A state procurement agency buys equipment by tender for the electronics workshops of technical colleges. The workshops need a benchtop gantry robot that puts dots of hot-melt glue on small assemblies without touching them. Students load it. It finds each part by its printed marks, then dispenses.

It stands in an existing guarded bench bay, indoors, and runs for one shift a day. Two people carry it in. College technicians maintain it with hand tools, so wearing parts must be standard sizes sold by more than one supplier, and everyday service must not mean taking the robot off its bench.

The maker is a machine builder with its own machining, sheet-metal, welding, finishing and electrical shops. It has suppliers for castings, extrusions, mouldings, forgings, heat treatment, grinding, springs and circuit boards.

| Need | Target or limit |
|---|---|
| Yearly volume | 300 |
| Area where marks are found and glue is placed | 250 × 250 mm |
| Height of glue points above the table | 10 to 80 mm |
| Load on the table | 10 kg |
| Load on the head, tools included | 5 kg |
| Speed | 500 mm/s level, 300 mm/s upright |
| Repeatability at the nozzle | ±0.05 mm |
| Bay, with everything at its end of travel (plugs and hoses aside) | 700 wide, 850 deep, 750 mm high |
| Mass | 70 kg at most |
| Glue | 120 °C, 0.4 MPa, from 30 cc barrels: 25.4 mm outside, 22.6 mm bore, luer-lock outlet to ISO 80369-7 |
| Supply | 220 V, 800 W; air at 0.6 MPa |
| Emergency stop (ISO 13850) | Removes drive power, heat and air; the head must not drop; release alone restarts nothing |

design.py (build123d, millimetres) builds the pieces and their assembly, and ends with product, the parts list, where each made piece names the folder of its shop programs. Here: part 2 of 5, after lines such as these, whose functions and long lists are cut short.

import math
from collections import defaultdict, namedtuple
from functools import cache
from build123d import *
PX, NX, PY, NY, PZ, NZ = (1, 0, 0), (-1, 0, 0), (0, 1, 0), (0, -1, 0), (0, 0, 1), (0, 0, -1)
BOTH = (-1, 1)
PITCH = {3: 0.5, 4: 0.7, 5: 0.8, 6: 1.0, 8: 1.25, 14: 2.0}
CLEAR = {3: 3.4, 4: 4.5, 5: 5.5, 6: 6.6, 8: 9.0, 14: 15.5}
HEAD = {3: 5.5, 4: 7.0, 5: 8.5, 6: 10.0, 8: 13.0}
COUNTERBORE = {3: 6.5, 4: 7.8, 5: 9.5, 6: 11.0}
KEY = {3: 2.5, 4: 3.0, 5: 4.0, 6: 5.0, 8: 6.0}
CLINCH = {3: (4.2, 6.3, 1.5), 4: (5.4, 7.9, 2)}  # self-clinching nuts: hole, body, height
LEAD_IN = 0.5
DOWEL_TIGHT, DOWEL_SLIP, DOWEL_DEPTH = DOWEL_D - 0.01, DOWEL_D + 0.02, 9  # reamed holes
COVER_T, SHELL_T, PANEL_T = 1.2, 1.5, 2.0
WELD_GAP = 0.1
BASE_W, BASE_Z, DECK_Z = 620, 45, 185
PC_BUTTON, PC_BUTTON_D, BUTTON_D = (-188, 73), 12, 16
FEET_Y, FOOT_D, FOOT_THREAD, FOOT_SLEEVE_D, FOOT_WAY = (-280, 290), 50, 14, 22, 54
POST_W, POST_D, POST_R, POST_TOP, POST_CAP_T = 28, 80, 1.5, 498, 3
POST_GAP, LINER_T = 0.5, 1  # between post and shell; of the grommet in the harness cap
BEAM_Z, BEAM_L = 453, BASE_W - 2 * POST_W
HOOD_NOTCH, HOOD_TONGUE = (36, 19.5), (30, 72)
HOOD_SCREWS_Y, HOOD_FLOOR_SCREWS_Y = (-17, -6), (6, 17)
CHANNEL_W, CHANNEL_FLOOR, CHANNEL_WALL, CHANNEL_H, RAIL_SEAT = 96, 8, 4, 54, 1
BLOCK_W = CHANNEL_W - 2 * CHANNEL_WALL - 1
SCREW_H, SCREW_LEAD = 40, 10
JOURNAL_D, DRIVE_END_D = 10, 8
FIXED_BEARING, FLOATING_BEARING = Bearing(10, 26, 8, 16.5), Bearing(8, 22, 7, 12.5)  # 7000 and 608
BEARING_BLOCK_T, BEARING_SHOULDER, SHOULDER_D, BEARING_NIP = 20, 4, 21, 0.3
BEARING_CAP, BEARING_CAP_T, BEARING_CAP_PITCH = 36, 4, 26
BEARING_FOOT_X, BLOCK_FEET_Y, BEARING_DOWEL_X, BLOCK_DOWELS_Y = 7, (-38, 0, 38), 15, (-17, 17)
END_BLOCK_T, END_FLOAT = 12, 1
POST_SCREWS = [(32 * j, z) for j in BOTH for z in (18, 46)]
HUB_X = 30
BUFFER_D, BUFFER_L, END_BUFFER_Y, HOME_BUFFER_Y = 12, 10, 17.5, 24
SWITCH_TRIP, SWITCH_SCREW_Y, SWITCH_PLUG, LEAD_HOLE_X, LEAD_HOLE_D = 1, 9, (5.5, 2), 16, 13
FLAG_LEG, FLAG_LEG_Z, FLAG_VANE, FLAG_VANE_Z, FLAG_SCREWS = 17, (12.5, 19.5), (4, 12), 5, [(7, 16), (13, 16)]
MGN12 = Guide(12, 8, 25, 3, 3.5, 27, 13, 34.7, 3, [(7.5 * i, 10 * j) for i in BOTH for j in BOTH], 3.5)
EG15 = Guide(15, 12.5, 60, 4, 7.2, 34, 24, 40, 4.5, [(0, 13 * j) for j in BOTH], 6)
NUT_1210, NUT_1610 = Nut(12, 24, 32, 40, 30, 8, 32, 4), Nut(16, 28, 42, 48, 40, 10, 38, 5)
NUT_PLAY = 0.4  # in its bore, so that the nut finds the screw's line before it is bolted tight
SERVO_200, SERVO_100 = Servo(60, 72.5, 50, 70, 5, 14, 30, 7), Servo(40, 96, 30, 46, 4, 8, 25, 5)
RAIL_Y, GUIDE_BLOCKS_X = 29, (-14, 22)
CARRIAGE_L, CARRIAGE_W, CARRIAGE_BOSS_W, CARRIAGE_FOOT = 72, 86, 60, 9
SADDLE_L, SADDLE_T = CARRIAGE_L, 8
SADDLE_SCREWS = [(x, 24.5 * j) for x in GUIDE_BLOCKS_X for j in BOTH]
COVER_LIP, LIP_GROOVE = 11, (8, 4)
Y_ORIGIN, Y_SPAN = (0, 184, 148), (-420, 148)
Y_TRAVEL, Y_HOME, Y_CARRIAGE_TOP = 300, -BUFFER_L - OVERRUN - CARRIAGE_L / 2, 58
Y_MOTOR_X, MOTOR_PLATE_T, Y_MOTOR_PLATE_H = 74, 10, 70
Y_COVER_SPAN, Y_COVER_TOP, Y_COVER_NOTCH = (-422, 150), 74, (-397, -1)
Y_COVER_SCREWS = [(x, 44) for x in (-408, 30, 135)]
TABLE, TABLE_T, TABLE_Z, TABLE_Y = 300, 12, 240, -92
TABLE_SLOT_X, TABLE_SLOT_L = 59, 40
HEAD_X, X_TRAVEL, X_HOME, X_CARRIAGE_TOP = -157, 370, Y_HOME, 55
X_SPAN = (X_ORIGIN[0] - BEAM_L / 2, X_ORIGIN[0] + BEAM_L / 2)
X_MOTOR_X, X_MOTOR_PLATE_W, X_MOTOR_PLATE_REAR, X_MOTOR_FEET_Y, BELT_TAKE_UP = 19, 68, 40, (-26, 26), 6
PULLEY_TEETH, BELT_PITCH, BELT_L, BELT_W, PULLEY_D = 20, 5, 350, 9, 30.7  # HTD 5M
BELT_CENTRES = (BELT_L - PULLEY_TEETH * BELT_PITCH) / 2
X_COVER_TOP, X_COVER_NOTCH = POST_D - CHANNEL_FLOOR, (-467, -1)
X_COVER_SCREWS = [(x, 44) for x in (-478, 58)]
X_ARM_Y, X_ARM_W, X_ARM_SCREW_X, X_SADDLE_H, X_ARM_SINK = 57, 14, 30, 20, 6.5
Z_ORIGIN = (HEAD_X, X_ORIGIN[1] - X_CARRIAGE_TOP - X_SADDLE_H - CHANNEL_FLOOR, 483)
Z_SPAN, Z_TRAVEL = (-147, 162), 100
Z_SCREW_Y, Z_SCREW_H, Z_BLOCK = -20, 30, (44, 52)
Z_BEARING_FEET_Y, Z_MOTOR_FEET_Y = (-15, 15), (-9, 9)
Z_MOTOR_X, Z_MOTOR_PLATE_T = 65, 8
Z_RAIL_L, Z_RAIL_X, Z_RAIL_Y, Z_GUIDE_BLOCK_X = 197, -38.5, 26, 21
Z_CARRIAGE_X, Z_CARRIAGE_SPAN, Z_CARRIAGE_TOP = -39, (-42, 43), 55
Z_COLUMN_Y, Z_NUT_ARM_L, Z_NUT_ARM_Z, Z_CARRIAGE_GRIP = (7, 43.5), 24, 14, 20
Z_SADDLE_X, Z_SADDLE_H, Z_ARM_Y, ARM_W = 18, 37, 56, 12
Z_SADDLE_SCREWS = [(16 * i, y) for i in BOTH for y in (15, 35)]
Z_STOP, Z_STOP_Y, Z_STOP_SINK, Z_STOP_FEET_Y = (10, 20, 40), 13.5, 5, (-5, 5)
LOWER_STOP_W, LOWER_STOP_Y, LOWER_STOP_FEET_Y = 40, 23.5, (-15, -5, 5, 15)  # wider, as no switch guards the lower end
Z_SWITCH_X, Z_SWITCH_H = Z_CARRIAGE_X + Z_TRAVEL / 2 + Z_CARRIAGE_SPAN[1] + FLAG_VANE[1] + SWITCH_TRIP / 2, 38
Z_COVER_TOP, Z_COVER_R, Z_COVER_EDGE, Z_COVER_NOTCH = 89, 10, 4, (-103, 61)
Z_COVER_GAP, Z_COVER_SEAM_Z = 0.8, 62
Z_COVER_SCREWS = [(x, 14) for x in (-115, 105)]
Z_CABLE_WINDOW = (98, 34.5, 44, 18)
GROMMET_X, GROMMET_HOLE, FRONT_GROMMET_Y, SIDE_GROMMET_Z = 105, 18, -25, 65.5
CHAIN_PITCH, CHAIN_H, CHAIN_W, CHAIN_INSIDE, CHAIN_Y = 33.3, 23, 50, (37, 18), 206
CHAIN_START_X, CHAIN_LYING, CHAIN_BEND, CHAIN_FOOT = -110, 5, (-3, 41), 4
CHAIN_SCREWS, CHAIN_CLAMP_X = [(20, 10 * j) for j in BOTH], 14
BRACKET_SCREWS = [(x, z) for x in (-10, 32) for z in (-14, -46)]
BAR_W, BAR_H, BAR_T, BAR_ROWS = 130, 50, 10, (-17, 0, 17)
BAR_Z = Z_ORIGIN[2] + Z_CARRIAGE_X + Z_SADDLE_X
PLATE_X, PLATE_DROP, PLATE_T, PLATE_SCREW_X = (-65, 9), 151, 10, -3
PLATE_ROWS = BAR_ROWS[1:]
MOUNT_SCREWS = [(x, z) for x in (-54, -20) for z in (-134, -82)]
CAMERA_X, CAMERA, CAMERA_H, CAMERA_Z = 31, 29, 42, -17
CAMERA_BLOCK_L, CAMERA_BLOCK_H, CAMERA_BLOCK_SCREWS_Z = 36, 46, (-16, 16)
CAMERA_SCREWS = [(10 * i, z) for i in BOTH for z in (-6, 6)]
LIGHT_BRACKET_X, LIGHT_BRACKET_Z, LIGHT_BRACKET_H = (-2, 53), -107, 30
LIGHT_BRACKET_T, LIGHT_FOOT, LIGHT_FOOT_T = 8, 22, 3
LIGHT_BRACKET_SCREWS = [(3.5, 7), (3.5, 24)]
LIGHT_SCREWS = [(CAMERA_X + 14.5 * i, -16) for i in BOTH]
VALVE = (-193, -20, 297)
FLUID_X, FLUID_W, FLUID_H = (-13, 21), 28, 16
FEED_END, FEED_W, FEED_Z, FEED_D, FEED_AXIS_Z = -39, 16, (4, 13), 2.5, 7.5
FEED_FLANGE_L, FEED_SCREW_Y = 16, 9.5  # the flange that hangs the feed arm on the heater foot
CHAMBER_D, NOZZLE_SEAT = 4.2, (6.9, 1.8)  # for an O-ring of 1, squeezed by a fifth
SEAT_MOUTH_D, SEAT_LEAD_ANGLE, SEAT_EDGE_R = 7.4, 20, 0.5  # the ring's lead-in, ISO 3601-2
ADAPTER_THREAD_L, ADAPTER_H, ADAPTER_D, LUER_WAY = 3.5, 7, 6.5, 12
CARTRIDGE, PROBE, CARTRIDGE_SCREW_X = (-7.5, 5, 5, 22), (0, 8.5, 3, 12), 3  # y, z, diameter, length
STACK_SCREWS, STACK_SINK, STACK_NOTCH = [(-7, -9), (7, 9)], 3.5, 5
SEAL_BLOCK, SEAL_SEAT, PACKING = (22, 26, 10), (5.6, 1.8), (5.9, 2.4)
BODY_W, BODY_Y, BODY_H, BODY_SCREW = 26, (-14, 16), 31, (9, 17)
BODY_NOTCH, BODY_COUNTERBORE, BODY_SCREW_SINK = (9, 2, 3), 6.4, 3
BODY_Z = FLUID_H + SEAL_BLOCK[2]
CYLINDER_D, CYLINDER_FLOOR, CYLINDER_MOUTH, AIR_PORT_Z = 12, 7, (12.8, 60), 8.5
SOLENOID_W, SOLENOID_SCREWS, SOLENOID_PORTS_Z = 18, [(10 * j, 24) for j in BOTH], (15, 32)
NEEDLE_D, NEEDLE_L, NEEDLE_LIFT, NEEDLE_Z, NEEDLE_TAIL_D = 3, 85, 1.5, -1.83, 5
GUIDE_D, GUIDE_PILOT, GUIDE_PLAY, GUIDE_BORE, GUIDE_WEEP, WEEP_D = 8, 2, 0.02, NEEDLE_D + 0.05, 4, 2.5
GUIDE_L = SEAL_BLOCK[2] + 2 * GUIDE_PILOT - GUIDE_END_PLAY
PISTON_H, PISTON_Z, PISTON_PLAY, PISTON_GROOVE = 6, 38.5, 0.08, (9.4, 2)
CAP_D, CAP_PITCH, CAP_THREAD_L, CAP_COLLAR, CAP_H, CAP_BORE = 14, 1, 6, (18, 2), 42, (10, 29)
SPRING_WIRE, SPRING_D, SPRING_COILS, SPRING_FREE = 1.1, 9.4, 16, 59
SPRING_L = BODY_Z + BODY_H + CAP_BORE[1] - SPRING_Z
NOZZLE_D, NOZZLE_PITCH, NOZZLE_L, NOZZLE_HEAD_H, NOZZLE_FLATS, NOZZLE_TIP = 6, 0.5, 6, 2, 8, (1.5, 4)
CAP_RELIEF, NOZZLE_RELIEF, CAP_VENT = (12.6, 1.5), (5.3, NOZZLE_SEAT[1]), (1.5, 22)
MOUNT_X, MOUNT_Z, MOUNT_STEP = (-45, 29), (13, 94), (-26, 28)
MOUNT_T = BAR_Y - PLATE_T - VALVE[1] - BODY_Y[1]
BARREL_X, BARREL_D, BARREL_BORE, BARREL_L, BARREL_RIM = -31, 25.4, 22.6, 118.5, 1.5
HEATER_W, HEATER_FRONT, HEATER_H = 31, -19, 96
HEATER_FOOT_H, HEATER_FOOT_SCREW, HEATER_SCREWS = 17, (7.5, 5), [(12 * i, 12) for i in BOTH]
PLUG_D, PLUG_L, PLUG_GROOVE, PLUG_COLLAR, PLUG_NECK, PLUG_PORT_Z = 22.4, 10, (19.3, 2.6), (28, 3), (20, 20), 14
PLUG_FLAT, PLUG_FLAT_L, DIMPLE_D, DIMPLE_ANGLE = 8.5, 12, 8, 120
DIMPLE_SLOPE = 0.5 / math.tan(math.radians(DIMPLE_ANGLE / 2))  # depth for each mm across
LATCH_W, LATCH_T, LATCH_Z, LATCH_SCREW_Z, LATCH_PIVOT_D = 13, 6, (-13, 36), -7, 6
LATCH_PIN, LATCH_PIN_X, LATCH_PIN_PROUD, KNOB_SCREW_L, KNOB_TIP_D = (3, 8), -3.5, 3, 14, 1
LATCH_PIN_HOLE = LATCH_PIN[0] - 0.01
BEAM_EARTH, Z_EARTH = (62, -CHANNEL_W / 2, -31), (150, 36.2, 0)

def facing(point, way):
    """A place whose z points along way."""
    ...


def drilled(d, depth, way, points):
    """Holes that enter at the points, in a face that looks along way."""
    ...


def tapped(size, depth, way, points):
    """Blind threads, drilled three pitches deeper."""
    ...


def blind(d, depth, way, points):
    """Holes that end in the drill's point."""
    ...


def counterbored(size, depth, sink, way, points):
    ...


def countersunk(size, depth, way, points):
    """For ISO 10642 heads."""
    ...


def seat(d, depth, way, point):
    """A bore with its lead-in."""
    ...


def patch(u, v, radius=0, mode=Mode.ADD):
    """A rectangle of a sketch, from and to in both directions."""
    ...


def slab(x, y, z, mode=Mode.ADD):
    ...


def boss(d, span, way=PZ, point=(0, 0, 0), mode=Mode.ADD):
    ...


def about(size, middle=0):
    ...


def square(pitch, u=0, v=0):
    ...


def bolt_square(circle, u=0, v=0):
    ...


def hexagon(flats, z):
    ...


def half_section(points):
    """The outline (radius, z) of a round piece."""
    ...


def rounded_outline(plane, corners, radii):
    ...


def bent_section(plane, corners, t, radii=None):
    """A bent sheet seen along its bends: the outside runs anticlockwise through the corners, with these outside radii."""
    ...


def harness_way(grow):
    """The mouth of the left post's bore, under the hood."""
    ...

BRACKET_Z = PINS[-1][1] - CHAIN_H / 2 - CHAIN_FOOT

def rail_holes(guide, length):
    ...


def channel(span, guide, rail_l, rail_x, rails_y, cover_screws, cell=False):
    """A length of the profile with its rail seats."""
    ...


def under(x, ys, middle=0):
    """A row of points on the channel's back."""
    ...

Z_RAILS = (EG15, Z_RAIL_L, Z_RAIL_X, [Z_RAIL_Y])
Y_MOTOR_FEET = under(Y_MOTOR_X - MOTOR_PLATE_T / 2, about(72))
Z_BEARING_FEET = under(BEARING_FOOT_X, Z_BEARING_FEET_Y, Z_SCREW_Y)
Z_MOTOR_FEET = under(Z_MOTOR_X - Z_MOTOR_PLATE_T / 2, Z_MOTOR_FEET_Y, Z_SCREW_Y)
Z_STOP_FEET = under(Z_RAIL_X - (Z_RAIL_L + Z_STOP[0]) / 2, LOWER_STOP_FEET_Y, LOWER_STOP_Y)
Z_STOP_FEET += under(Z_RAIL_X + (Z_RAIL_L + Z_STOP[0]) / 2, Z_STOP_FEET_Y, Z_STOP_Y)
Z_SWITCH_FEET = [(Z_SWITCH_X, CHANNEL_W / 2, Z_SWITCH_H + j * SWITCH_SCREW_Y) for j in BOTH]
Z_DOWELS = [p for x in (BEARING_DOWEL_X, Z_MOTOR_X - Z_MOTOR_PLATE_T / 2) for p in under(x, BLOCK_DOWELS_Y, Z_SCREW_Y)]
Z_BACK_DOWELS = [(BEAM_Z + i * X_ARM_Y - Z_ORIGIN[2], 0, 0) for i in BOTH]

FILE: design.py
def make_z_body():
    with BuildPart() as body:
        add(channel(Z_SPAN, *Z_RAILS, Z_COVER_SCREWS))
        with BuildSketch(), Locations(Z_CABLE_WINDOW[:2]):
            RectangleRounded(*Z_CABLE_WINDOW[2:], 7)
        extrude(amount=-CHANNEL_FLOOR, mode=Mode.SUBTRACT)
        counterbored(5, CHANNEL_FLOOR, 5, NZ, Z_BEARING_FEET)
        counterbored(4, CHANNEL_FLOOR, 4, NZ, Z_MOTOR_FEET + Z_STOP_FEET)
        drilled(DOWEL_TIGHT, CHANNEL_FLOOR, NZ, Z_DOWELS)
        drilled(DOWEL_TIGHT, CHANNEL_FLOOR, PZ, Z_BACK_DOWELS)
        drilled(4, CHANNEL_FLOOR, PZ, [Z_EARTH])
        countersunk(3, CHANNEL_WALL, PY, Z_SWITCH_FEET)
        for i in BOTH:
            drilled(5, CHANNEL_FLOOR, NZ, under(BEAM_Z + i * X_ARM_Y - Z_ORIGIN[2], about(2 * X_ARM_SCREW_X)))
        drilled(4, CHANNEL_FLOOR, NZ, [(BRACKET_Z + z - Z_ORIGIN[2], -x, -CHANNEL_FLOOR) for x, z in BRACKET_SCREWS])
    return body.part


# ---------------------------------------------------------------- supports and motor plates

def make_end_block():
    """Holds a screw's floating bearing, and joins the beam to a post."""
    with BuildPart() as block:
        with BuildSketch(Plane.YZ):
            patch(about(BLOCK_W), (0, CHANNEL_H + 2), 1)
        extrude(amount=END_BLOCK_T)
        seat(FLOATING_BEARING.outer, FLOATING_BEARING.width + 2 * END_FLOAT, PX, (END_BLOCK_T, 0, SCREW_H))
        drilled(FLOATING_BEARING.outer - 4, END_BLOCK_T, NX, [(0, 0, SCREW_H)])
        drilled(6, END_BLOCK_T, NX, [(0, y, z) for y, z in POST_SCREWS])
        drilled(4, END_BLOCK_T, NX, [(0, j * END_BUFFER_Y, SCREW_H) for j in BOTH])
        tapped(5, 14, NZ, [(END_BLOCK_T / 2, y, 0) for y in BLOCK_FEET_Y])
    return block.part


def bearing_housing(width, height, axis_h, feet_y):
    """The bearings stand proud of the face, so that the cap clamps their outer rings."""
    face = BEARING_BLOCK_T - BEARING_NIP
    with BuildPart() as block:
        with BuildSketch(Plane.YZ):
            patch(about(width), (0, height), 1)
        extrude(amount=face)
        seat(FIXED_BEARING.outer, face - BEARING_SHOULDER, PX, (face, 0, axis_h))
        drilled(SHOULDER_D, BEARING_SHOULDER, NX, [(0, 0, axis_h)])
        tapped(3, 7, PX, [(face, y, z) for y, z in square(BEARING_CAP_PITCH, 0, axis_h)])
        tapped(5, 10.5, NZ, [(BEARING_FOOT_X, y, 0) for y in feet_y])
        blind(DOWEL_SLIP, DOWEL_DEPTH, NZ, [(BEARING_DOWEL_X, y, 0) for y in BLOCK_DOWELS_Y])
    return block.part


def make_bearing_block():
    with BuildPart() as block:
        add(bearing_housing(BLOCK_W, SCREW_H + BEARING_CAP / 2 + 2, SCREW_H, BLOCK_FEET_Y))
        tapped(4, 7, NX, [(0, j * HOME_BUFFER_Y, SCREW_H) for j in BOTH])
    return block.part


def make_z_bearing_block():
    return bearing_housing(*Z_BLOCK, Z_SCREW_H, Z_BEARING_FEET_Y)


def make_bearing_cap():
    with BuildPart() as cap:
        with BuildSketch():
            RectangleRounded(BEARING_CAP, BEARING_CAP, 4)
            Circle(SHOULDER_D / 2, mode=Mode.SUBTRACT)
        extrude(amount=BEARING_CAP_T)
        drilled(CLEAR[3], BEARING_CAP_T, NZ, [(x, y, 0) for x, y in square(BEARING_CAP_PITCH)])
    return cap.part


def motor_plate(servo, width, height, t, axis_h, feet_y):
    """The motor's flange lies on x = 0."""
    with BuildPart() as plate:
        with BuildSketch(Plane.YZ):
            patch(about(width), (0, height), 1)
        extrude(amount=-t)
        seat(servo.pilot, t, PX, (0, 0, axis_h))
        drilled(servo.bolt, t, PX, [(0, y, z) for y, z in bolt_square(servo.circle, 0, axis_h)])
        tapped(servo.bolt, 10, NZ, [(-t / 2, y, 0) for y in feet_y])
        blind(DOWEL_SLIP, DOWEL_DEPTH, NZ, [(-t / 2, y, 0) for y in BLOCK_DOWELS_Y])
    return plate.part


def make_y_motor_plate():
    return motor_plate(SERVO_200, BLOCK_W, Y_MOTOR_PLATE_H, MOTOR_PLATE_T, SCREW_H, [y for _, y, _ in Y_MOTOR_FEET])


def make_z_motor_plate():
    return motor_plate(SERVO_100, *Z_BLOCK, Z_MOTOR_PLATE_T, Z_SCREW_H, Z_MOTOR_FEET_Y)


def make_x_motor_plate():
    """Its origin is on the motor's axis. The motor slides in the slots to tension the belt."""
    foot = BELT_CENTRES - SCREW_H - CHANNEL_FLOOR
    with BuildPart() as plate:
        with BuildSketch(Plane.YZ):
            patch(about(X_MOTOR_PLATE_W), (-X_MOTOR_PLATE_REAR, foot), 1)
            SlotCenterToCenter(BELT_TAKE_UP, SERVO_200.shaft + 10, rotation=90, mode=Mode.SUBTRACT)
            with Locations(*bolt_square(SERVO_200.circle)):
                SlotCenterToCenter(BELT_TAKE_UP, CLEAR[5], rotation=90, mode=Mode.SUBTRACT)
        extrude(amount=MOTOR_PLATE_T)
        with BuildSketch(Plane.YZ):
            SlotCenterToCenter(BELT_TAKE_UP, SERVO_200.pilot + 0.2, rotation=90)
        extrude(amount=3.5, mode=Mode.SUBTRACT)
        tapped(5, 9.5, PZ, [(MOTOR_PLATE_T / 2, y, foot) for y in X_MOTOR_FEET_Y])
        tapped(4, 8, NZ, [(MOTOR_PLATE_T / 2, y, -X_MOTOR_PLATE_REAR) for y in HOOD_SCREWS_Y + HOOD_FLOOR_SCREWS_Y])
    return plate.part


def z_stop(width, feet_y):
    t, _, height = Z_STOP
    with BuildPart() as stop:
        with BuildSketch(Plane.YZ):
            patch(about(width), (0, height), 1)
        extrude(amount=-t)
        drilled(BUFFER_D + 3, Z_STOP_SINK, PX, [(0, 0, Z_SCREW_H)])  # room for the buffer to bulge
        drilled(4, t, PX, [(0, 0, Z_SCREW_H)])
        tapped(4, 9, NZ, [(-t / 2, y, 0) for y in feet_y])
    return stop.part


def make_z_stop():
    return z_stop(Z_STOP[1], Z_STOP_FEET_Y)


def make_lower_stop():
    return z_stop(LOWER_STOP_W, LOWER_STOP_FEET_Y)


def make_flag():
    """Its leg lies above the switches; only the vane hangs down into their slots."""
    (low, high), side = FLAG_LEG_Z, -COVER_T / 2
    with BuildPart() as flag:
        extrude(bent_section(Plane.XY.offset(low), [(0, FLAG_LEG), (0, side), (FLAG_VANE[1], side)], COVER_T), high - low, dir=PZ)
        slab(FLAG_VANE, about(COVER_T), (FLAG_VANE_Z, low))
        drilled(CLEAR[3], COVER_T, NX, [(0, y, z) for y, z in FLAG_SCREWS])
    return flag.part


# ---------------------------------------------------------------- carriages, saddles and table

CARRIAGE_Z, Z_CARRIAGE_Z = MGN12.block_h - RAIL_SEAT, EG15.block_h - RAIL_SEAT
CARRIAGE_SCREWS = [(block + x, j * RAIL_Y + y) for block in GUIDE_BLOCKS_X for j in BOTH for x, y in MGN12.holes]
Z_CARRIAGE_SCREWS = [(i * Z_GUIDE_BLOCK_X + x, Z_RAIL_Y + y) for i in BOTH for x, y in EG15.holes]


def carriage(nut, top):
    end, foot = CARRIAGE_L / 2, CARRIAGE_Z + CARRIAGE_FOOT
    with BuildPart() as block:
        with BuildSketch(Plane.YZ):
            patch(about(CARRIAGE_W), (CARRIAGE_Z, foot))
            patch(about(CARRIAGE_BOSS_W), (foot, top))
        extrude(amount=end, both=True)
        seat(nut.body + NUT_PLAY, nut.length - nut.flange_t + 1, NX, (-end, 0, SCREW_H))
        drilled(nut.screw + 3, CARRIAGE_L, PX, [(end, 0, SCREW_H)])
        tapped(nut.bolt, 9.5, NX, [(-end, y, z) for y, z in bolt_square(nut.circle, 0, SCREW_H)])
        counterbored(3, top - CARRIAGE_Z, top - foot, PZ, [(x, y, top) for x, y in CARRIAGE_SCREWS])
        tapped(5, 14, PZ, [(x, y, top) for x, y in SADDLE_SCREWS])
        tapped(3, 6, NX, [(-end, -y, z) for y, z in FLAG_SCREWS])
    return block.part


def make_y_carriage():
    return carriage(NUT_1610, Y_CARRIAGE_TOP)


def make_x_carriage():
    return carriage(NUT_1210, X_CARRIAGE_TOP)


def make_z_carriage():
    (low, high), (near, far), top = Z_CARRIAGE_SPAN, Z_COLUMN_Y, Z_CARRIAGE_TOP
    arm, tip = low + Z_NUT_ARM_L, Z_SCREW_Y - NUT_1210.flange / 2
    with BuildPart() as block:
        corners = [(arm, near), (high, near), (high, far), (low, far), (low, tip), (arm, tip)]
        extrude(rounded_outline(Plane.XY.offset(Z_CARRIAGE_Z), corners, [8.5]), top - Z_CARRIAGE_Z, dir=PZ)
        with BuildSketch(Plane.XY.offset(Z_NUT_ARM_Z)):
            patch((low, arm), about(NUT_1210.flange - 4, Z_SCREW_Y))
        extrude(amount=Z_CARRIAGE_Z - Z_NUT_ARM_Z)
        seat(NUT_1210.body + NUT_PLAY, Z_NUT_ARM_L, NX, (low, Z_SCREW_Y, Z_SCREW_H))
        tapped(NUT_1210.bolt, 9.5, NX, [(low, y, z) for y, z in bolt_square(NUT_1210.circle, Z_SCREW_Y, Z_SCREW_H)])
        counterbored(4, top - Z_CARRIAGE_Z, top - Z_CARRIAGE_Z - Z_CARRIAGE_GRIP, PZ, [(x, y, top) for x, y in Z_CARRIAGE_SCREWS])
        tapped(5, 14, PZ, [(Z_SADDLE_X + x, y, top) for x, y in Z_SADDLE_SCREWS])
        tapped(3, 6, PX, [(high, CHANNEL_W / 2 - CHANNEL_WALL - z, Z_SWITCH_H + y) for y, z in FLAG_SCREWS])
    return block.part


def saddle(length, height, arm_y, arm_w, screws, grooved=True):
    """A bridge that passes under an axis' cover, with an arm on each side of it."""
    with BuildPart() as bridge:
        with BuildSketch(Plane.YZ):
            patch(about(2 * arm_y + arm_w), (0, height))
            patch(about(2 * arm_y - arm_w), (SADDLE_T, height), mode=Mode.SUBTRACT)
            if grooved:  # for the cover's lips
                with Locations(*[(j * (arm_y - (arm_w + LIP_GROOVE[0]) / 2), SADDLE_T - LIP_GROOVE[1] / 2) for j in BOTH]):
                    Rectangle(*LIP_GROOVE, mode=Mode.SUBTRACT)
        extrude(amount=length / 2, both=True)
        drilled(CLEAR[5], SADDLE_T, NZ, [(x, y, 0) for x, y in screws])
    return bridge.part


Y_SADDLE_H = TABLE_Z - TABLE_T - Y_ORIGIN[2] - Y_CARRIAGE_TOP
TABLE_SCREWS = [(i * TABLE_SLOT_X, j * (TABLE_SLOT_L / 2 - 2)) for i in BOTH for j in BOTH]
X_ARM_SCREWS = [(i * X_ARM_SCREW_X, j * X_ARM_Y) for i in BOTH for j in BOTH]


def make_y_saddle():
    with BuildPart() as bridge:
        add(saddle(SADDLE_L, Y_SADDLE_H, TABLE_SLOT_X, ARM_W, SADDLE_SCREWS))
        tapped(5, 12, PZ, [(y, x, Y_SADDLE_H) for x, y in TABLE_SCREWS])
        tapped(5, 12, PZ, [(0, j * TABLE_SLOT_X, Y_SADDLE_H) for j in BOTH])  # a jig is screwed down through the table's slots
    return bridge.part


def make_x_saddle():
    with BuildPart() as bridge:
        add(saddle(SADDLE_L, X_SADDLE_H, X_ARM_Y, X_ARM_W, SADDLE_SCREWS))
        counterbored(5, X_SADDLE_H, X_ARM_SINK, NZ, [(x, y, 0) for x, y in X_ARM_SCREWS])
        drilled(DOWEL_SLIP, X_SADDLE_H, PZ, [(0, j * X_ARM_Y, X_SADDLE_H) for j in BOTH])
    return bridge.part


def make_z_saddle():
    with BuildPart() as bridge:
        add(saddle(BAR_H, Z_SADDLE_H, Z_ARM_Y, ARM_W, Z_SADDLE_SCREWS, grooved=False))
        tapped(5, 14, PZ, [(x, j * Z_ARM_Y, Z_SADDLE_H) for x in BAR_ROWS for j in BOTH])
    return bridge.part


def make_table():
    with BuildPart() as table:
        with BuildSketch():
            RectangleRounded(TABLE, TABLE, 2)
            with GridLocations(2 * TABLE_SLOT_X, 0, 2, 1):
                SlotCenterToCenter(TABLE_SLOT_L, CLEAR[5], rotation=90, mode=Mode.SUBTRACT)
        extrude(amount=-TABLE_T)
        with BuildSketch(), GridLocations(2 * TABLE_SLOT_X, 0, 2, 1):
            SlotCenterToCenter(TABLE_SLOT_L, COUNTERBORE[5], rotation=90)
        extrude(amount=-TABLE_T / 2, mode=Mode.SUBTRACT)
    return table.part


# ---------------------------------------------------------------- the axes' covers

def cover(span, top, edge, notch, notch_top, screws, radius=COVER_T):
    """A channel of sheet over an axis; its sides are cut back where the saddle runs."""
    half = CHANNEL_W / 2 + COVER_T
    corners = [(half, edge), (half, top), (-half, top), (-half, edge)]
    with BuildPart() as sheet:
        extrude(bent_section(Plane.YZ.offset(span[0]), corners, COVER_T, [radius + COVER_T] * 2), span[1] - span[0], dir=PX)
        with BuildSketch(Plane.XZ):
            patch(notch, (edge - 5, notch_top), 2)
        extrude(amount=half, both=True, mode=Mode.SUBTRACT)
        for j in BOTH:
            drilled(CLEAR[3], COVER_T, (0, j, 0), [(x, j * half, z) for x, z in screws])
    return sheet.part


def make_y_cover():
    (front, rear), top, edge, relief = Y_COVER_SPAN, Y_COVER_TOP, DECK_Z - Y_ORIGIN[2] + 0.3, 2.5 * COVER_T
    with BuildPart() as sheet:
        add(cover((front + relief, rear - relief), top, edge, Y_COVER_NOTCH, top - COVER_LIP, Y_COVER_SCREWS))
        ends = [(rear, edge), (rear, top), (front, top), (front, edge)]
        extrude(bent_section(Plane.XZ, ends, COVER_T), CHANNEL_W / 2 + COVER_T - relief, both=True)
        with BuildSketch(Plane.YZ.offset(front), Plane.YZ.offset(rear - COVER_T)):
            patch(about(CHANNEL_W + 2 * COVER_T), (edge, top - relief))
        extrude(amount=COVER_T)
    return sheet.part


def make_beam_cover():
    return cover((X_SPAN[0] + 0.5, X_SPAN[1] - 0.5), X_COVER_TOP, 37, X_COVER_NOTCH, X_COVER_TOP - COVER_LIP, X_COVER_SCREWS)


def make_z_cover():
    span, notch_top = (Z_SPAN[0] - COVER_T - Z_COVER_GAP, Z_SPAN[1] + COVER_T + Z_COVER_GAP), Z_CARRIAGE_TOP + SADDLE_T + 2
    with BuildPart() as sheet:
        add(cover(span, Z_COVER_TOP, Z_COVER_EDGE, Z_COVER_NOTCH, notch_top, Z_COVER_SCREWS, Z_COVER_R))
        drilled(GROMMET_HOLE, COVER_T, PZ, [(GROMMET_X, FRONT_GROMMET_Y, Z_COVER_TOP)])
        drilled(GROMMET_HOLE, COVER_T, PY, [(GROMMET_X, CHANNEL_W / 2 + COVER_T, SIDE_GROMMET_Z)])
    return sheet.part


def make_z_cover_end():
    """Welded round the front only, so that the cover's sides can spring over the body."""
    half, top = CHANNEL_W / 2 - WELD_GAP, Z_COVER_TOP - COVER_T - WELD_GAP
    with BuildPart() as end:
        with BuildSketch(Plane.YZ):
            patch(about(2 * half), (Z_COVER_SEAM_Z, top))
            fillet(vertices().group_by(Axis.Y)[-1], Z_COVER_R - WELD_GAP)
            patch(about(CHANNEL_W - 2 * Z_COVER_GAP), (-CHANNEL_FLOOR, Z_COVER_SEAM_Z + 2), 1)
        extrude(amount=COVER_T / 2, both=True)
    return end.part


# ---------------------------------------------------------------- tool bar and brackets

def make_tool_bar():
    with BuildPart() as bar:
        with BuildSketch(Plane.XZ):
            RectangleRounded(BAR_W, BAR_H, 1)
        extrude(amount=-BAR_T)
        counterbored(5, BAR_T, 5, NY, [(Z_ARM_Y, 0, z) for z in BAR_ROWS])
        drilled(CLEAR[5], BAR_T, NY, [(-Z_ARM_Y, 0, z) for z in BAR_ROWS])
        drilled(4, BAR_T, NY, [(PLATE_SCREW_X, 0, z) for z in PLATE_ROWS])
        counterbored(4, BAR_T, 5, PY, [(CAMERA_X, BAR_T, z) for z in CAMERA_BLOCK_SCREWS_Z])
    return bar.part


def make_valve_plate():
    with BuildPart() as plate:
        with BuildSketch(Plane.XZ):
            patch(PLATE_X, (-PLATE_DROP, BAR_H / 2), 1)
        extrude(amount=PLATE_T)
        counterbored(5, PLATE_T, 5, NY, [(-Z_ARM_Y, -PLATE_T, z) for z in BAR_ROWS])
        counterbored(4, PLATE_T, 4, NY, [(PLATE_SCREW_X, -PLATE_T, z) for z in PLATE_ROWS])
        drilled(4, PLATE_T, PY, [(x, 0, LIGHT_BRACKET_Z + z) for x, z in LIGHT_BRACKET_SCREWS])
        drilled(CLEAR[4], PLATE_T, PY, [(x, 0, z) for x, z in MOUNT_SCREWS])
    return plate.part


def make_camera_block():
    with BuildPart() as block:
        with BuildSketch(Plane.XZ):
            RectangleRounded(CAMERA + 1, CAMERA_BLOCK_H, 1)
        extrude(amount=CAMERA_BLOCK_L)
        tapped(4, 9, PY, [(0, 0, z) for z in CAMERA_BLOCK_SCREWS_Z])
        counterbored(3, CAMERA_BLOCK_L, 10, PY, [(x, 0, z) for x, z in CAMERA_SCREWS])
    return block.part


def make_light_bracket():
    with BuildPart() as bracket:
        with BuildSketch(Plane.YZ.offset(LIGHT_BRACKET_X[0])):
            patch((-LIGHT_BRACKET_T, 0), (0, LIGHT_BRACKET_H))
            patch((-LIGHT_FOOT, 0), (0, LIGHT_FOOT_T))
        extrude(amount=LIGHT_BRACKET_X[1] - LIGHT_BRACKET_X[0])
        drilled(CLEAR[4], LIGHT_BRACKET_T, PY, [(x, 0, z) for x, z in LIGHT_BRACKET_SCREWS])
        drilled(CLEAR[3], LIGHT_FOOT_T, NZ, [(x, y, 0) for x, y in LIGHT_SCREWS])
    return bracket.part


# ---------------------------------------------------------------- jet valve

BODY_SCREWS = [(i * BODY_SCREW[0], BODY_Z + BODY_SCREW[1]) for i in BOTH]
FOOT_SCREWS = [(BARREL_X + i * HEATER_FOOT_SCREW[0], FEED_Z[1] + HEATER_FOOT_SCREW[1]) for i in BOTH]
FEED_SCREWS = [(BARREL_X, j * FEED_SCREW_Y, FEED_Z[0]) for j in BOTH]


def make_valve_mount():
    """The heat break between the heaters and the plate that carries the light."""
    (left, right), (low, high), (step_x, step_z) = MOUNT_X, MOUNT_Z, MOUNT_STEP
    corners = [(step_x, step_z), (left, step_z), (left, low), (right, low), (right, high), (step_x, high)]
    with BuildPart() as mount:
        extrude(rounded_outline(Plane.XZ, corners, [9, 1, 1, 1, 1, 1]), MOUNT_T, dir=PY)
        tapped(3, 14, NY, [(x, 0, z) for x, z in BODY_SCREWS + FOOT_SCREWS])
        tapped(4, 12, PY, [(HEAD_X + x - VALVE[0], MOUNT_T, BAR_Z + z - VALVE[2]) for x, z in MOUNT_SCREWS])
    return mount.part


def make_valve_body():
    """Piston and ring run on hard anodising; the coat takes up a part of the piston's play."""
    (front, back), (notch_w, notch_d, notch_h), mouth = BODY_Y, BODY_NOTCH, CAP_THREAD_L + 3
    with BuildPart() as body:
        with BuildSketch():
            patch(about(BODY_W), BODY_Y, 0.5)
        extrude(amount=BODY_H)
        with BuildSketch(Plane.XY.offset(BODY_H)):
            patch(about(notch_w), about(2 * notch_d, front), notch_d - 0.1)
        extrude(amount=-notch_h, mode=Mode.SUBTRACT)
        for d, depth in ((CAP_D, CAP_THREAD_L + 1), (CAP_D - CAP_PITCH, mouth), (CLEAR[NEEDLE_D], BODY_H)):
            drilled(d, depth, PZ, [(0, 0, BODY_H)])
        with Locations((0, 0, BODY_H - mouth)):  # a cone leads the piston's ring into the cylinder
            CounterSinkHole(CYLINDER_D / 2, CYLINDER_MOUTH[0] / 2, BODY_H - mouth - CYLINDER_FLOOR, CYLINDER_MOUTH[1])
        drilled(GUIDE_D, GUIDE_PILOT, NZ, [(0, 0, 0)])
        drilled(*SEAL_SEAT, NZ, [(0, 0, GUIDE_PILOT)])
        drilled(FEED_D, BODY_W / 2 - 4, PX, [(BODY_W / 2, 0, AIR_PORT_Z)])
        with Locations(*[facing((x, front, z - BODY_Z), NY) for x, z in BODY_SCREWS]):
            CounterBoreHole(CLEAR[3] / 2, BODY_COUNTERBORE / 2, BODY_SCREW_SINK, back - front)
        tapped(3, 9, NZ, [(x, y, 0) for x, y in STACK_SCREWS])
        tapped(3, 6, PX, [(BODY_W / 2, y, z) for y, z in SOLENOID_SCREWS])
    return body.part


def make_seal_block():
    """The heat break between fluid block and cylinder. What passes either stem seal shows at its weep holes."""
    width, depth, height = SEAL_BLOCK
    with BuildPart() as block:
        with BuildSketch():
            RectangleRounded(width, depth, 0.5)
            for x, y in STACK_SCREWS:
                with Locations((x, y + math.copysign(depth / 2, y))):
                    SlotCenterToCenter(depth, STACK_NOTCH, rotation=90, mode=Mode.SUBTRACT)
        extrude(amount=height)
        drilled(GUIDE_D + 1, height, NZ, [(0, 0, 0)])
        drilled(WEEP_D, width, PX, [(width / 2, 0, height / 2)])
    return block.part


def make_needle_guide():
    """Its ends pilot fluid block and cylinder on one axis and keep both stem seals in; the cross hole drains its bore."""
    with BuildPart() as guide:
        boss(GUIDE_D - GUIDE_PLAY, (0, GUIDE_L))
        chamfer(guide.edges().filter_by(GeomType.CIRCLE), LEAD_IN / 2)
        drilled(GUIDE_BORE, GUIDE_L, NZ, [(0, 0, 0)])
        drilled(GUIDE_WEEP, GUIDE_D, PX, [(GUIDE_D / 2, 0, GUIDE_L / 2)])
    return guide.part

def make_fluid_block():
    """The flange at the end of its feed arm gives the barrel's thrust straight back to the heater foot."""
    (left, right), neck = FLUID_X, FEED_END + FEED_FLANGE_L
    side = [(0, FLUID_W / 2), (left, FLUID_W / 2), (left, FEED_W / 2), (neck, FEED_W / 2), (neck, FLUID_W / 2), (FEED_END, FLUID_W / 2)]
    arm, radii = side + [(x, -y) for x, y in side[::-1]], [0, 0, 4.5, 4.5, 1, 3]
    mouth, bore, floor = SEAT_MOUTH_D / 2, NOZZLE_SEAT[0] / 2, NOZZLE_SEAT[1]
    gland = [(bore, (mouth - bore) / math.tan(math.radians(SEAT_LEAD_ANGLE))), (bore, floor), (0, floor), (0, 0), (mouth, 0)]
    with BuildPart() as block:
        with BuildSketch():
            patch(FLUID_X, about(FLUID_W))
        extrude(amount=FLUID_H)
        extrude(rounded_outline(Plane.XY.offset(FEED_Z[0]), arm, radii + radii[::-1]), FEED_Z[1] - FEED_Z[0], dir=PZ)
        revolve(rounded_outline(Plane.XZ, gland, [SEAT_EDGE_R]), Axis.Z, mode=Mode.SUBTRACT)  # seat of the nozzle's ring
        for d, depth in ((NOZZLE_D, NOZZLE_L + 0.8), (NOZZLE_D - NOZZLE_PITCH, FEED_AXIS_Z + FEED_D), (CHAMBER_D, FLUID_H)):
            drilled(d, depth, NZ, [(0, 0, 0)])
        drilled(GUIDE_D, GUIDE_PILOT, PZ, [(0, 0, FLUID_H)])
        drilled(*PACKING, PZ, [(0, 0, FLUID_H - GUIDE_PILOT)])
        counterbored(3, FLUID_H, STACK_SINK, NZ, [(x, y, 0) for x, y in STACK_SCREWS] + FEED_SCREWS)
        drilled(FEED_D, -FEED_END, NX, [(FEED_END, 0, FEED_AXIS_Z)])
        drilled(3, 5, NX, [(FEED_END, 0, FEED_AXIS_Z)])
        for d, depth in ((5, ADAPTER_THREAD_L + 1.5 * PITCH[5]), (5 - PITCH[5], FEED_Z[1] - FEED_AXIS_Z + 1.5)):
            drilled(d, depth, PZ, [(BARREL_X, 0, FEED_Z[1])])
        for y, z, d, length in (CARTRIDGE, PROBE):
            blind(d + 0.1, length + 0.5, PX, [(right, y, z)])
        drilled(4, FLUID_W / 2 + CARTRIDGE[0], NY, [(CARTRIDGE_SCREW_X, -FLUID_W / 2, CARTRIDGE[1])])
    return block.part


def make_needle():
    """Needle and piston are one piece; the origin is the ball's tip."""
    r, tail, outer, root = NEEDLE_D / 2, NEEDLE_TAIL_D / 2, (CYLINDER_D - PISTON_PLAY) / 2, PISTON_GROOVE[0] / 2
    (low, high), top = about(PISTON_GROOVE[1], PISTON_Z + PISTON_H / 2), PISTON_Z + PISTON_H
    with BuildPart() as needle:
        with Locations((0, 0, r)):
            Sphere(r)
        revolve(half_section([(0, r), (r, r), (r, PISTON_Z - 1), (r + 1, PISTON_Z), (outer - LEAD_IN, PISTON_Z), (outer, PISTON_Z + LEAD_IN),
                              (outer, low), (root, low), (root, high), (outer, high), (outer, top), (tail, top), (tail, NEEDLE_L), (0, NEEDLE_L)]), Axis.Z)
    return needle.part


def make_spring_cap():
    r, (collar_d, collar_h), (relief_d, relief_l) = CAP_D / 2, CAP_COLLAR, CAP_RELIEF
    with BuildPart() as cap:
        revolve(half_section([(0, -CAP_THREAD_L), (r - 0.7, -CAP_THREAD_L), (r, 0.7 - CAP_THREAD_L), (r, -relief_l),
                              (relief_d / 2, -relief_l), (relief_d / 2, 0), (collar_d / 2, 0),
                              (collar_d / 2, collar_h), (r, collar_h), (r, CAP_H - 1), (r - 1, CAP_H), (0, CAP_H)]), Axis.Z)
        drilled(CAP_BORE[0], CAP_THREAD_L + CAP_BORE[1], NZ, [(0, 0, -CAP_THREAD_L)])
        drilled(5, CAP_H - CAP_BORE[1], PZ, [(0, 0, CAP_H)])
        drilled(CAP_VENT[0], r, PY, [(0, r, CAP_VENT[1])])  # vents the room over the piston
    return cap.part


def make_needle_spring():
    with BuildPart() as spring:
        with BuildSketch():
            Circle(SPRING_D / 2)
            Circle(SPRING_D / 2 - SPRING_WIRE, mode=Mode.SUBTRACT)
        extrude(amount=SPRING_L)
    return spring.part


def make_heater_foot():
    with BuildPart() as foot:
        with BuildSketch():
            patch(about(HEATER_W), (HEATER_FRONT, BODY_Y[1]), 1)
        extrude(amount=HEATER_FOOT_H)
        drilled(BARREL_D + 0.6, 8, PZ, [(0, 0, HEATER_FOOT_H)])
        drilled(LUER_WAY, HEATER_FOOT_H, NZ, [(0, 0, 0)])  # passes a luer lock's collar
        drilled(CLEAR[3], HEATER_FOOT_H, NZ, [(x, y, 0) for x, y in HEATER_SCREWS])
        drilled(3, HEATER_FOOT_H, NZ, [(0, j * FEED_SCREW_Y, 0) for j in BOTH])  # threads for the feed arm's flange
        counterbored(3, BODY_Y[1] - HEATER_FRONT, 3, NY, [(x - BARREL_X, HEATER_FRONT, z - FEED_Z[1]) for x, z in FOOT_SCREWS])
    return foot.part


def make_barrel_plug():
    r, root, (collar_d, collar_h), (neck_d, top) = PLUG_D / 2, PLUG_GROOVE[0] / 2, PLUG_COLLAR, PLUG_NECK
    low, high = about(PLUG_GROOVE[1], -PLUG_L / 2)
    with BuildPart() as plug:
        revolve(half_section([(0, -PLUG_L), (r - 1, -PLUG_L), (r, 1 - PLUG_L), (r, low), (root, low), (root, high), (r, high), (r, 0),
                              (collar_d / 2, 0), (collar_d / 2, collar_h), (neck_d / 2, collar_h), (neck_d / 2, top - 1),
                              (neck_d / 2 - 1, top), (0, top)]), Axis.Z)
        blind(CLEAR[4], PLUG_L + PLUG_PORT_Z + 1, NZ, [(0, 0, -PLUG_L)])  # air way
        revolve(half_section([(0, top - DIMPLE_D * DIMPLE_SLOPE), (DIMPLE_D / 2, top), (0, top)]), Axis.Z, mode=Mode.SUBTRACT)  # centres the clamp screw
        slab((-neck_d, -PLUG_FLAT), about(neck_d), (top - PLUG_FLAT_L, top), Mode.SUBTRACT)  # seat for the elbow's gasket
        drilled(5, PLUG_FLAT - 3, NX, [(-PLUG_FLAT, 0, PLUG_PORT_Z)])
        blind(5 - PITCH[5], PLUG_FLAT, NX, [(-PLUG_FLAT, 0, PLUG_PORT_Z)])
    return plug.part


def make_barrel_latch():
    """Swings over the plug; its origin is the middle of the heater's top, on which its pin lands both shut and open."""
    (low, high), inner, outer = LATCH_Z, HEATER_FRONT, HEATER_FRONT - LATCH_T
    corners = [(inner, high - LATCH_T), (7, high - LATCH_T), (7, high), (outer, high), (outer, low), (inner, low)]
    with BuildPart() as latch:
        extrude(rounded_outline(Plane.YZ, corners, [4.5, 1, 1, 4, 1]), LATCH_W / 2, both=True)
        drilled(5, LATCH_T, PZ, [(0, 0, high)])
        drilled(LATCH_PIVOT_D + 0.1, LATCH_T, NY, [(0, outer, LATCH_SCREW_Z)])
        drilled(LATCH_PIN_HOLE, LATCH_T, NY, [(LATCH_PIN_X, outer, LATCH_PIN[0] / 2)])
    return latch.part


# ---------------------------------------------------------------- bought: fasteners, bearings, seals

def shank(size, length):
    tip = min(0.12 * size, 0.6)
    return [(0, -length), (size / 2 - tip, -length), (size / 2, tip - length)]


def make_cap_screw(size, length):
    r = HEAD[size] / 2
    with BuildPart() as screw:
        revolve(half_section([*shank(size, length), (size / 2, 0), (r, 0), (r, 0.9 * size), (0.9 * r, size), (0, size)]), Axis.Z)
        extrude(hexagon(KEY[size], size), -0.55 * size, mode=Mode.SUBTRACT)
    return screw.part


def make_button_screw(size, length):
    dome = [(0.95, 0), (0.95, 0.08), (0.86, 0.22), (0.65, 0.41), (0.39, 0.55), (0, 0.55)]
    with BuildPart() as screw:
        revolve(half_section([*shank(size, length), (size / 2, 0), *[(r * size, z * size) for r, z in dome]]), Axis.Z)
        extrude(hexagon(0.62 * size, 0.55 * size), -0.35 * size, mode=Mode.SUBTRACT)
    return screw.part


def make_bonding_screw(size, length):
    """Teeth under its flange cut through paint and anodising."""
    with BuildPart() as screw:
        add(make_button_screw(size, length))
        boss(2.3 * size, (0, 0.2 * size))  # the teeth are left off
    return screw.part


def make_sunk_screw(size, length):
    with BuildPart() as screw:
        revolve(half_section([*shank(size, length), (size / 2, -0.62 * size), (1.12 * size, 0), (0, 0)]), Axis.Z)
        extrude(hexagon(0.62 * size, 0), -0.4 * size, mode=Mode.SUBTRACT)
    return screw.part


def make_set_screw(size, length):
    with BuildPart() as screw:
        revolve(half_section([*shank(size, length), (size / 2, 0), (0, 0)]), Axis.Z)
        extrude(hexagon(size / 2, 0), -size / 2, mode=Mode.SUBTRACT)
    return screw.part


def make_nut(size, flats, height):
    with BuildPart() as nut:
        extrude(hexagon(flats, 0), height)
        drilled(size, height, NZ, [(0, 0, 0)])
    return nut.part


def make_insert_nut(size, flats, height, overall):
    with BuildPart() as nut:
        extrude(hexagon(flats, 0), height)
        boss(flats - 1, (height, overall))
        drilled(size, overall, NZ, [(0, 0, 0)])
    return nut.part


def make_clinch_nut(size):
    hole, body, height = CLINCH[size]
    with BuildPart() as nut:
        boss(body, (0, height))
        boss(hole, (-0.9, 0))
        drilled(size, height + 0.9, PZ, [(0, 0, height)])
    return nut.part


def make_clinch_stud():
    with BuildPart() as stud:
        boss(4, (0, 12))
        chamfer(stud.edges().sort_by(Axis.Z)[-1], 0.45)
    return stud.part


def make_ring(bore, outer, width):
    with BuildPart() as ring:
        boss(outer, (0, width))
        drilled(bore, width, NZ, [(0, 0, 0)])
    return ring.part


def make_inner_ring(bearing):
    return make_ring(bearing.bore, bearing.ring, bearing.width)


def make_outer_ring(bearing):
    return make_ring(bearing.ring + 0.1, bearing.outer, bearing.width)


def make_dowel(d, length):
    with BuildPart() as pin:
        boss(d, (0, length))
        chamfer(pin.edges().filter_by(GeomType.CIRCLE), d / 10)
    return pin.part


def make_o_ring(bore, cord):
    with BuildPart() as ring:
        Torus((bore + cord) / 2, cord / 2)
    return ring.part


def make_grommet():
    hole, bore, rim = GROMMET_HOLE / 2, GROMMET_HOLE / 2 - 1, GROMMET_HOLE / 2 + 2
    with BuildPart() as grommet:
        revolve(half_section([(bore, -COVER_T - 1.5), (rim, -COVER_T - 1.5), (rim, -COVER_T), (hole, -COVER_T), (hole, 0),
                              (rim, 0), (rim, 1), (rim - 1, 2), (bore, 2)]), Axis.Z)
    return grommet.part


def make_edge_grommet():
    width, height = HOOD_NOTCH
    with BuildPart() as grommet:
        for grow, reach, mode in ((2, SHELL_T / 2 + 1.2, Mode.ADD), (3, SHELL_T / 2, Mode.SUBTRACT), (0, SHELL_T / 2, Mode.ADD), (-1.5, 3, Mode.SUBTRACT)):
            with BuildSketch(Plane.YZ):
                RectangleRounded(width + 2 * grow, 2 * (height + grow), 3 + grow)
            extrude(amount=reach, both=True, mode=mode)
        split(bisect_by=Plane.XY)
    return grommet.part


def make_harness_grommet():
    with BuildPart() as grommet:
        for grow, z, height, mode in ((LINER_T, 0, POST_CAP_T, Mode.ADD), (LINER_T + 1.5, POST_CAP_T, 0.8, Mode.ADD), (0, 0, 2 * POST_CAP_T, Mode.SUBTRACT)):
            with BuildSketch(Plane.XY.offset(z)):
                harness_way(grow)
            extrude(amount=height, mode=mode)
    return grommet.part


FOOT_STUD = (26, 102)


def make_foot():
    r = FOOT_D / 2
    with BuildPart() as foot:
        revolve(rounded_outline(Plane.XZ, [(0, 3), (r, 3), (r, 13), (17, 15), (15, 12), (13, 12), (9, 18), (0, 18)], [0, 1, 5, 1]), Axis.Z)
        extrude(hexagon(17, 18), FOOT_STUD[0] - 18)
        boss(FOOT_THREAD, FOOT_STUD)
    return foot.part


def make_foot_pad():
    with BuildPart() as pad:
        boss(FOOT_D - 3, (0, 3))
    return pad.part


# ---------------------------------------------------------------- bought: guides and drives

def rail_section(guide, play=0):
    with BuildSketch(Plane.YZ) as section:
        patch(about(guide.rail_w + 2 * play), (0, guide.rail_h + play))
        with Locations(*[(j * guide.rail_w / 2, guide.rail_h - 2.5) for j in BOTH]):
            Rectangle(2 - 2 * play, 2 - 2 * play, rotation=45, mode=Mode.SUBTRACT)
    return section.sketch


def make_rail(guide, length):
    with BuildPart() as rail:
        extrude(rail_section(guide), length / 2, both=True)
        counterbored(guide.screw, guide.rail_h, guide.rail_h - guide.seat, PZ, [(x, 0, guide.rail_h) for x in rail_holes(guide, length)])
    return rail.part


def make_guide_block(guide):
    with BuildPart() as block:
        slab(about(guide.block_l - 13), about(guide.block_w), (guide.gap, guide.block_h))
        slab(about(guide.block_l), about(guide.block_w - 1), (guide.gap, guide.block_h - 0.5))  # end caps and wipers
        extrude(rail_section(guide, 0.03), guide.block_l, both=True, mode=Mode.SUBTRACT)
        drilled(guide.screw, guide.thread, PZ, [(x, y, guide.block_h) for x, y in guide.holes])
    return block.part


def make_ball_screw(nut, start, end, floating=True):
    """The ball track is drawn plain; the ends are turned for the bearings, the lock nut and the hub."""
    with BuildPart() as screw:
        boss(nut.screw, (start, BEARING_SHOULDER))
        boss(JOURNAL_D, (BEARING_SHOULDER, HUB_X))
        boss(DRIVE_END_D, (HUB_X, end))
        if floating:
            boss(FLOATING_BEARING.bore + 0.008, (start - FLOATING_BEARING.width - 1, start))  # k5
        circles = screw.edges().filter_by(GeomType.CIRCLE).sort_by(Axis.Z)
        chamfer([circles[0], circles[-1]], LEAD_IN)
    return screw.part


def make_ball_nut(nut, nipple=True):
    with BuildPart() as body:
        with BuildSketch():
            Circle(nut.flange / 2)
            Rectangle(nut.flange, nut.flats, mode=Mode.INTERSECT)
        extrude(amount=-nut.flange_t)
        boss(nut.body - 0.03, (0, nut.length - nut.flange_t))
        chamfer(body.edges().sort_by(Axis.Z)[-1], LEAD_IN)
        drilled(nut.screw + 0.1, nut.length, NZ, [(0, 0, -nut.flange_t)])
        drilled(CLEAR[nut.bolt], nut.flange_t, NZ, [(x, y, -nut.flange_t) for x, y in bolt_square(nut.circle)])
        for d, reach in ((6, 4), (4.5, 8)) if nipple else ():  # for grease
            boss(d, (nut.flange / 2 - 1, nut.flange / 2 + reach), PX, (0, 0, -nut.flange_t / 2))
    return body.part


def make_lock_nut():
    with BuildPart() as nut:
        with BuildSketch(Plane.XY.offset(2)):
            Circle(9.5)
            Rectangle(16, 16, mode=Mode.INTERSECT)
        extrude(amount=6)
        boss(14.5, (0, 2))
        drilled(JOURNAL_D, 8, NZ, [(0, 0, 0)])
    return nut.part


def make_coupling(d, length, hub, bore):
    """Two slit clamp hubs, a spacer and two disc packs, which take an offset between the shafts."""
    with BuildPart() as coupling:
        boss(d - 3, (0, length))
        for span in ((0, hub), (hub + 1.5, length - hub - 1.5), (length - hub, length)):
            boss(d, span)
        drilled(DRIVE_END_D, hub, NZ, [(0, 0, 0)])
        drilled(bore, hub, PZ, [(0, 0, length)])
        boss(bore + 1, (hub, length - hub), mode=Mode.SUBTRACT)
        for z in (4, length - 4):
            slab((0, d), about(1), about(8, z), Mode.SUBTRACT)
            boss(3, about(4), PY, ((d + bore) / 4, 0, z))  # clamp screw
            boss(4, (3, d), PY, ((d + bore) / 4, 0, z), Mode.SUBTRACT)
    return coupling.part


PULLEY_HUB, PULLEY_L = 7, 20


def make_pulley(bore, flanged=True):
    with BuildPart() as pulley:
        with BuildSketch(Plane.XY.offset(PULLEY_HUB + 1)):
            Circle(PULLEY_D / 2)
            with PolarLocations(PULLEY_D / 2 - 0.6, PULLEY_TEETH):
                Circle(1.55, mode=Mode.SUBTRACT)
        extrude(amount=PULLEY_L - PULLEY_HUB - 2)
        boss(28, (0, PULLEY_HUB + 1))
        for z in (PULLEY_HUB, PULLEY_L - 1) if flanged else ():
            boss(35, (z, z + 1))
        drilled(bore, PULLEY_L, NZ, [(0, 0, 0)])
        slab((0, 14), about(1), (0, PULLEY_HUB), Mode.SUBTRACT)
        boss(3, about(4), PY, (10.5, 0, PULLEY_HUB / 2))  # clamp screw
        boss(5, (3, 14), PY, (10.5, 0, PULLEY_HUB / 2), Mode.SUBTRACT)
    return pulley.part


def make_belt():
    with BuildPart() as belt:
        with BuildSketch():
            SlotCenterToCenter(BELT_CENTRES, PULLEY_D + 3.4, rotation=90)
            SlotCenterToCenter(BELT_CENTRES, PULLEY_D, rotation=90, mode=Mode.SUBTRACT)
            with GridLocations(PULLEY_D - 1, BELT_PITCH, 2, round(BELT_CENTRES / BELT_PITCH) - 4):
                Circle(1.5)  # the teeth in mesh are left off
        extrude(amount=BELT_W)
    return belt.part


def servo_sockets(servo):
    """How far the sockets for power and encoder lie behind the flange."""
    return 28, servo.length - 14


def make_servo(servo):
    half = servo.flange / 2
    with BuildPart() as case:
        with BuildSketch():
            RectangleRounded(servo.flange, servo.flange, 3)
        extrude(amount=-servo.length)
        with BuildSketch(Plane.XY.offset(-servo.flange_t)), Locations(*square(servo.flange)):
            RectangleRounded(4.2 * servo.bolt, 4.2 * servo.bolt, servo.bolt)
        extrude(amount=-servo.length, mode=Mode.SUBTRACT)
        boss(servo.pilot - 0.03, (0, 3))
        for z in servo_sockets(servo):
            slab(about(18), (-half - 8, -half), about(16, -z))
        drilled(CLEAR[servo.bolt], servo.flange_t, PZ, [(x, y, 0) for x, y in bolt_square(servo.circle)])
        boss(servo.shaft + 0.1, (6 - servo.length, 3), mode=Mode.SUBTRACT)
        boss(half + 1, (-48.1, -11.9), mode=Mode.SUBTRACT)
    return case.part


def make_rotor(servo):
    with BuildPart() as rotor:
        boss(servo.shaft, (7 - servo.length, servo.shaft_l))
        chamfer(rotor.edges().sort_by(Axis.Z)[-1], LEAD_IN)
        boss(servo.flange / 2, (-48, -12))
    return rotor.part


def make_buffer():
    with BuildPart() as buffer:
        boss(BUFFER_D, (0, BUFFER_L))
        fillet(buffer.edges().sort_by(Axis.Z)[-1], 1)
        boss(4, (-5, 0))
    return buffer.part


def make_home_switch():
    with BuildPart() as switch:
        slab(about(5), about(25), (0, 5))
        slab(about(5), about(13), (0, 11))
        slab(about(5), about(5), (3, 11), Mode.SUBTRACT)
        slab((2.5, SWITCH_PLUG[0]), about(9), (0, 2 * SWITCH_PLUG[1]))  # plug
        drilled(3, 5, NZ, [(0, j * SWITCH_SCREW_Y, 0) for j in BOTH])
    return switch.part


# ---------------------------------------------------------------- bought: drag chain

def chain_cheek(y, eye, far, hollow):
    """A side plate at y: round about x = eye, running to far, hollowed for its neighbour's eye."""
    with BuildSketch(Plane.XZ.offset(-y)) as cheek:
        patch((eye, far), about(CHAIN_H))
        with Locations((eye, 0)):
            Circle(CHAIN_H / 2)
        if hollow is not None:
            with Locations((hollow, 0)):
                Circle(CHAIN_H / 2 + 0.3, mode=Mode.SUBTRACT)
    return cheek.sketch


def chain_sides(pin, eye, span):
    """Inner cheeks with pins at x = pin, outer cheeks with holes at x = eye; an end bracket has only one of the two."""
    inner, outer = CHAIN_INSIDE[0] / 2, CHAIN_W / 2
    t = (outer - inner) / 2 - 0.1
    for j in BOTH:
        if pin is not None:
            extrude(chain_cheek(j * inner, pin, span[1], eye), t, dir=(0, j, 0))
            boss(7, (inner, outer - 0.6), (0, j, 0), (pin, 0, 0))
        if eye is not None:
            extrude(chain_cheek(j * outer, eye, span[0], pin), t, dir=(0, -j, 0))
            boss(7.2, (outer - t, outer), (0, j, 0), (eye, 0, 0), Mode.SUBTRACT)
        web = (span[0] if pin is None else pin + CHAIN_H / 2 + 0.5, span[1] if eye is None else eye - CHAIN_H / 2 - 0.5)
        slab(web, (j * inner, j * outer), about(CHAIN_H))


def make_chain_link():
    with BuildPart() as link:
        chain_sides(0, CHAIN_PITCH, (6, CHAIN_PITCH - 6))
        for k in BOTH:
            slab(about(14, CHAIN_PITCH / 2), about(CHAIN_INSIDE[0]), (k * CHAIN_INSIDE[1] / 2, k * CHAIN_H / 2))
            slab(about(6, CHAIN_PITCH / 2), about(2, k * CHAIN_W / 2), (CHAIN_H / 2 - 6, CHAIN_H / 2 - 1.5), Mode.SUBTRACT)  # catch of the crossbar
    return link.part


def make_chain_fixed_end():
    with BuildPart() as end:
        chain_sides(None, 0, (-26, 0))
        slab((-26, -12), about(CHAIN_INSIDE[0]), (-CHAIN_H / 2, 2 - CHAIN_H / 2))
        extrude(strain_relief(-CHAIN_CLAMP_X), 2, both=True)
        drilled(CLEAR[4], 2, NZ, [(-x, y, -CHAIN_H / 2) for x, y in CHAIN_SCREWS])
    return end.part


def strain_relief(x):
    with BuildSketch(Plane.YZ.offset(x)) as frame:
        patch(about(CHAIN_INSIDE[0] + 2), about(CHAIN_H))
        RectangleRounded(31, 14, 2, mode=Mode.SUBTRACT)  # its rubber jaws grip each cable
    return frame.sketch


def make_cable_tie():
    with BuildPart() as tie:
        boss(5.5, about(2.5))
        slab((1.5, 6), about(4), about(4))
        boss(3.1, about(4), mode=Mode.SUBTRACT)
    return tie.part


def make_chain_moving_end():
    with BuildPart() as end:
        chain_sides(0, None, (0, 26))
        slab((12, 26), about(CHAIN_W), (CHAIN_H / 2, CHAIN_H / 2 + CHAIN_FOOT))
        extrude(strain_relief(CHAIN_CLAMP_X), 2, both=True)
        drilled(CLEAR[4], CHAIN_FOOT, PZ, [(x, y, CHAIN_H / 2 + CHAIN_FOOT) for x, y in CHAIN_SCREWS])
    return end.part


# ---------------------------------------------------------------- bought: instruments; the panel's face is z = 0

def make_regulator(size):
    with BuildPart() as regulator:
        with BuildSketch(Plane.XY.offset(-PANEL_T)):
            RectangleRounded(size.body, size.body, 5)
        extrude(amount=-48)
        boss(size.neck, (-PANEL_T, 6))
        boss(8, (6, 16))
        for i in BOTH:
            boss(11, (0, 10), NZ, (8 * i, 6, -48 - PANEL_T))  # push-in inlet and outlet
        boss(9, (0, 10), NZ, (0, -8, -48 - PANEL_T))  # gauge port
    return regulator.part


def make_regulator_knob(size):
    with BuildPart() as knob:
        boss(size.knob, (7, 22))
        fillet(knob.edges().sort_by(Axis.Z)[-1], 2)
        with BuildSketch(Plane.XY.offset(22)):
            Circle(0.3 * size.knob)
            Circle(0.3 * size.knob - 0.8, mode=Mode.SUBTRACT)
        extrude(amount=-0.4, mode=Mode.SUBTRACT)
        with BuildSketch(Plane.XY.offset(7)), PolarLocations(size.knob / 2 + 0.5, 20):
            Circle(1)
        extrude(amount=12, mode=Mode.SUBTRACT)
        drilled(7.96, 9, NZ, [(0, 0, 7)])
    return knob.part


def make_button(d):
    r = d / 2
    with BuildPart() as button:
        revolve(half_section([(0, -26), (r - 1.5, -26), (r - 1.5, -14), (r, -14), (r, 0), (r + 1.3, 0), (r + 1.3, 0.8), (r, 2),
                              (r - 1.6, 2), (r - 1.6, 1), (r - 2.2, 1), (r - 2.2, 2.2), (0, 2.2)]), Axis.Z)
    return button.part


def make_stop_switch():
    with BuildPart() as switch:
        boss(23, (0, 11))
        boss(BUTTON_D, (-14, 0))
        boss(BUTTON_D - 1, (-34, -14))
    return switch.part


def make_stop_mushroom():
    with BuildPart() as head:
        revolve(rounded_outline(Plane.XZ, [(0, 11), (12.5, 11), (12.5, 18), (15, 18), (15, 26), (0, 28)], [0, 0, 0, 1, 3]), Axis.Z)
    return head.part


THERMOSTAT_BODY, GAUGE_BODY = (44.6, 21.8, 88), (30.4, 30.4, 26)
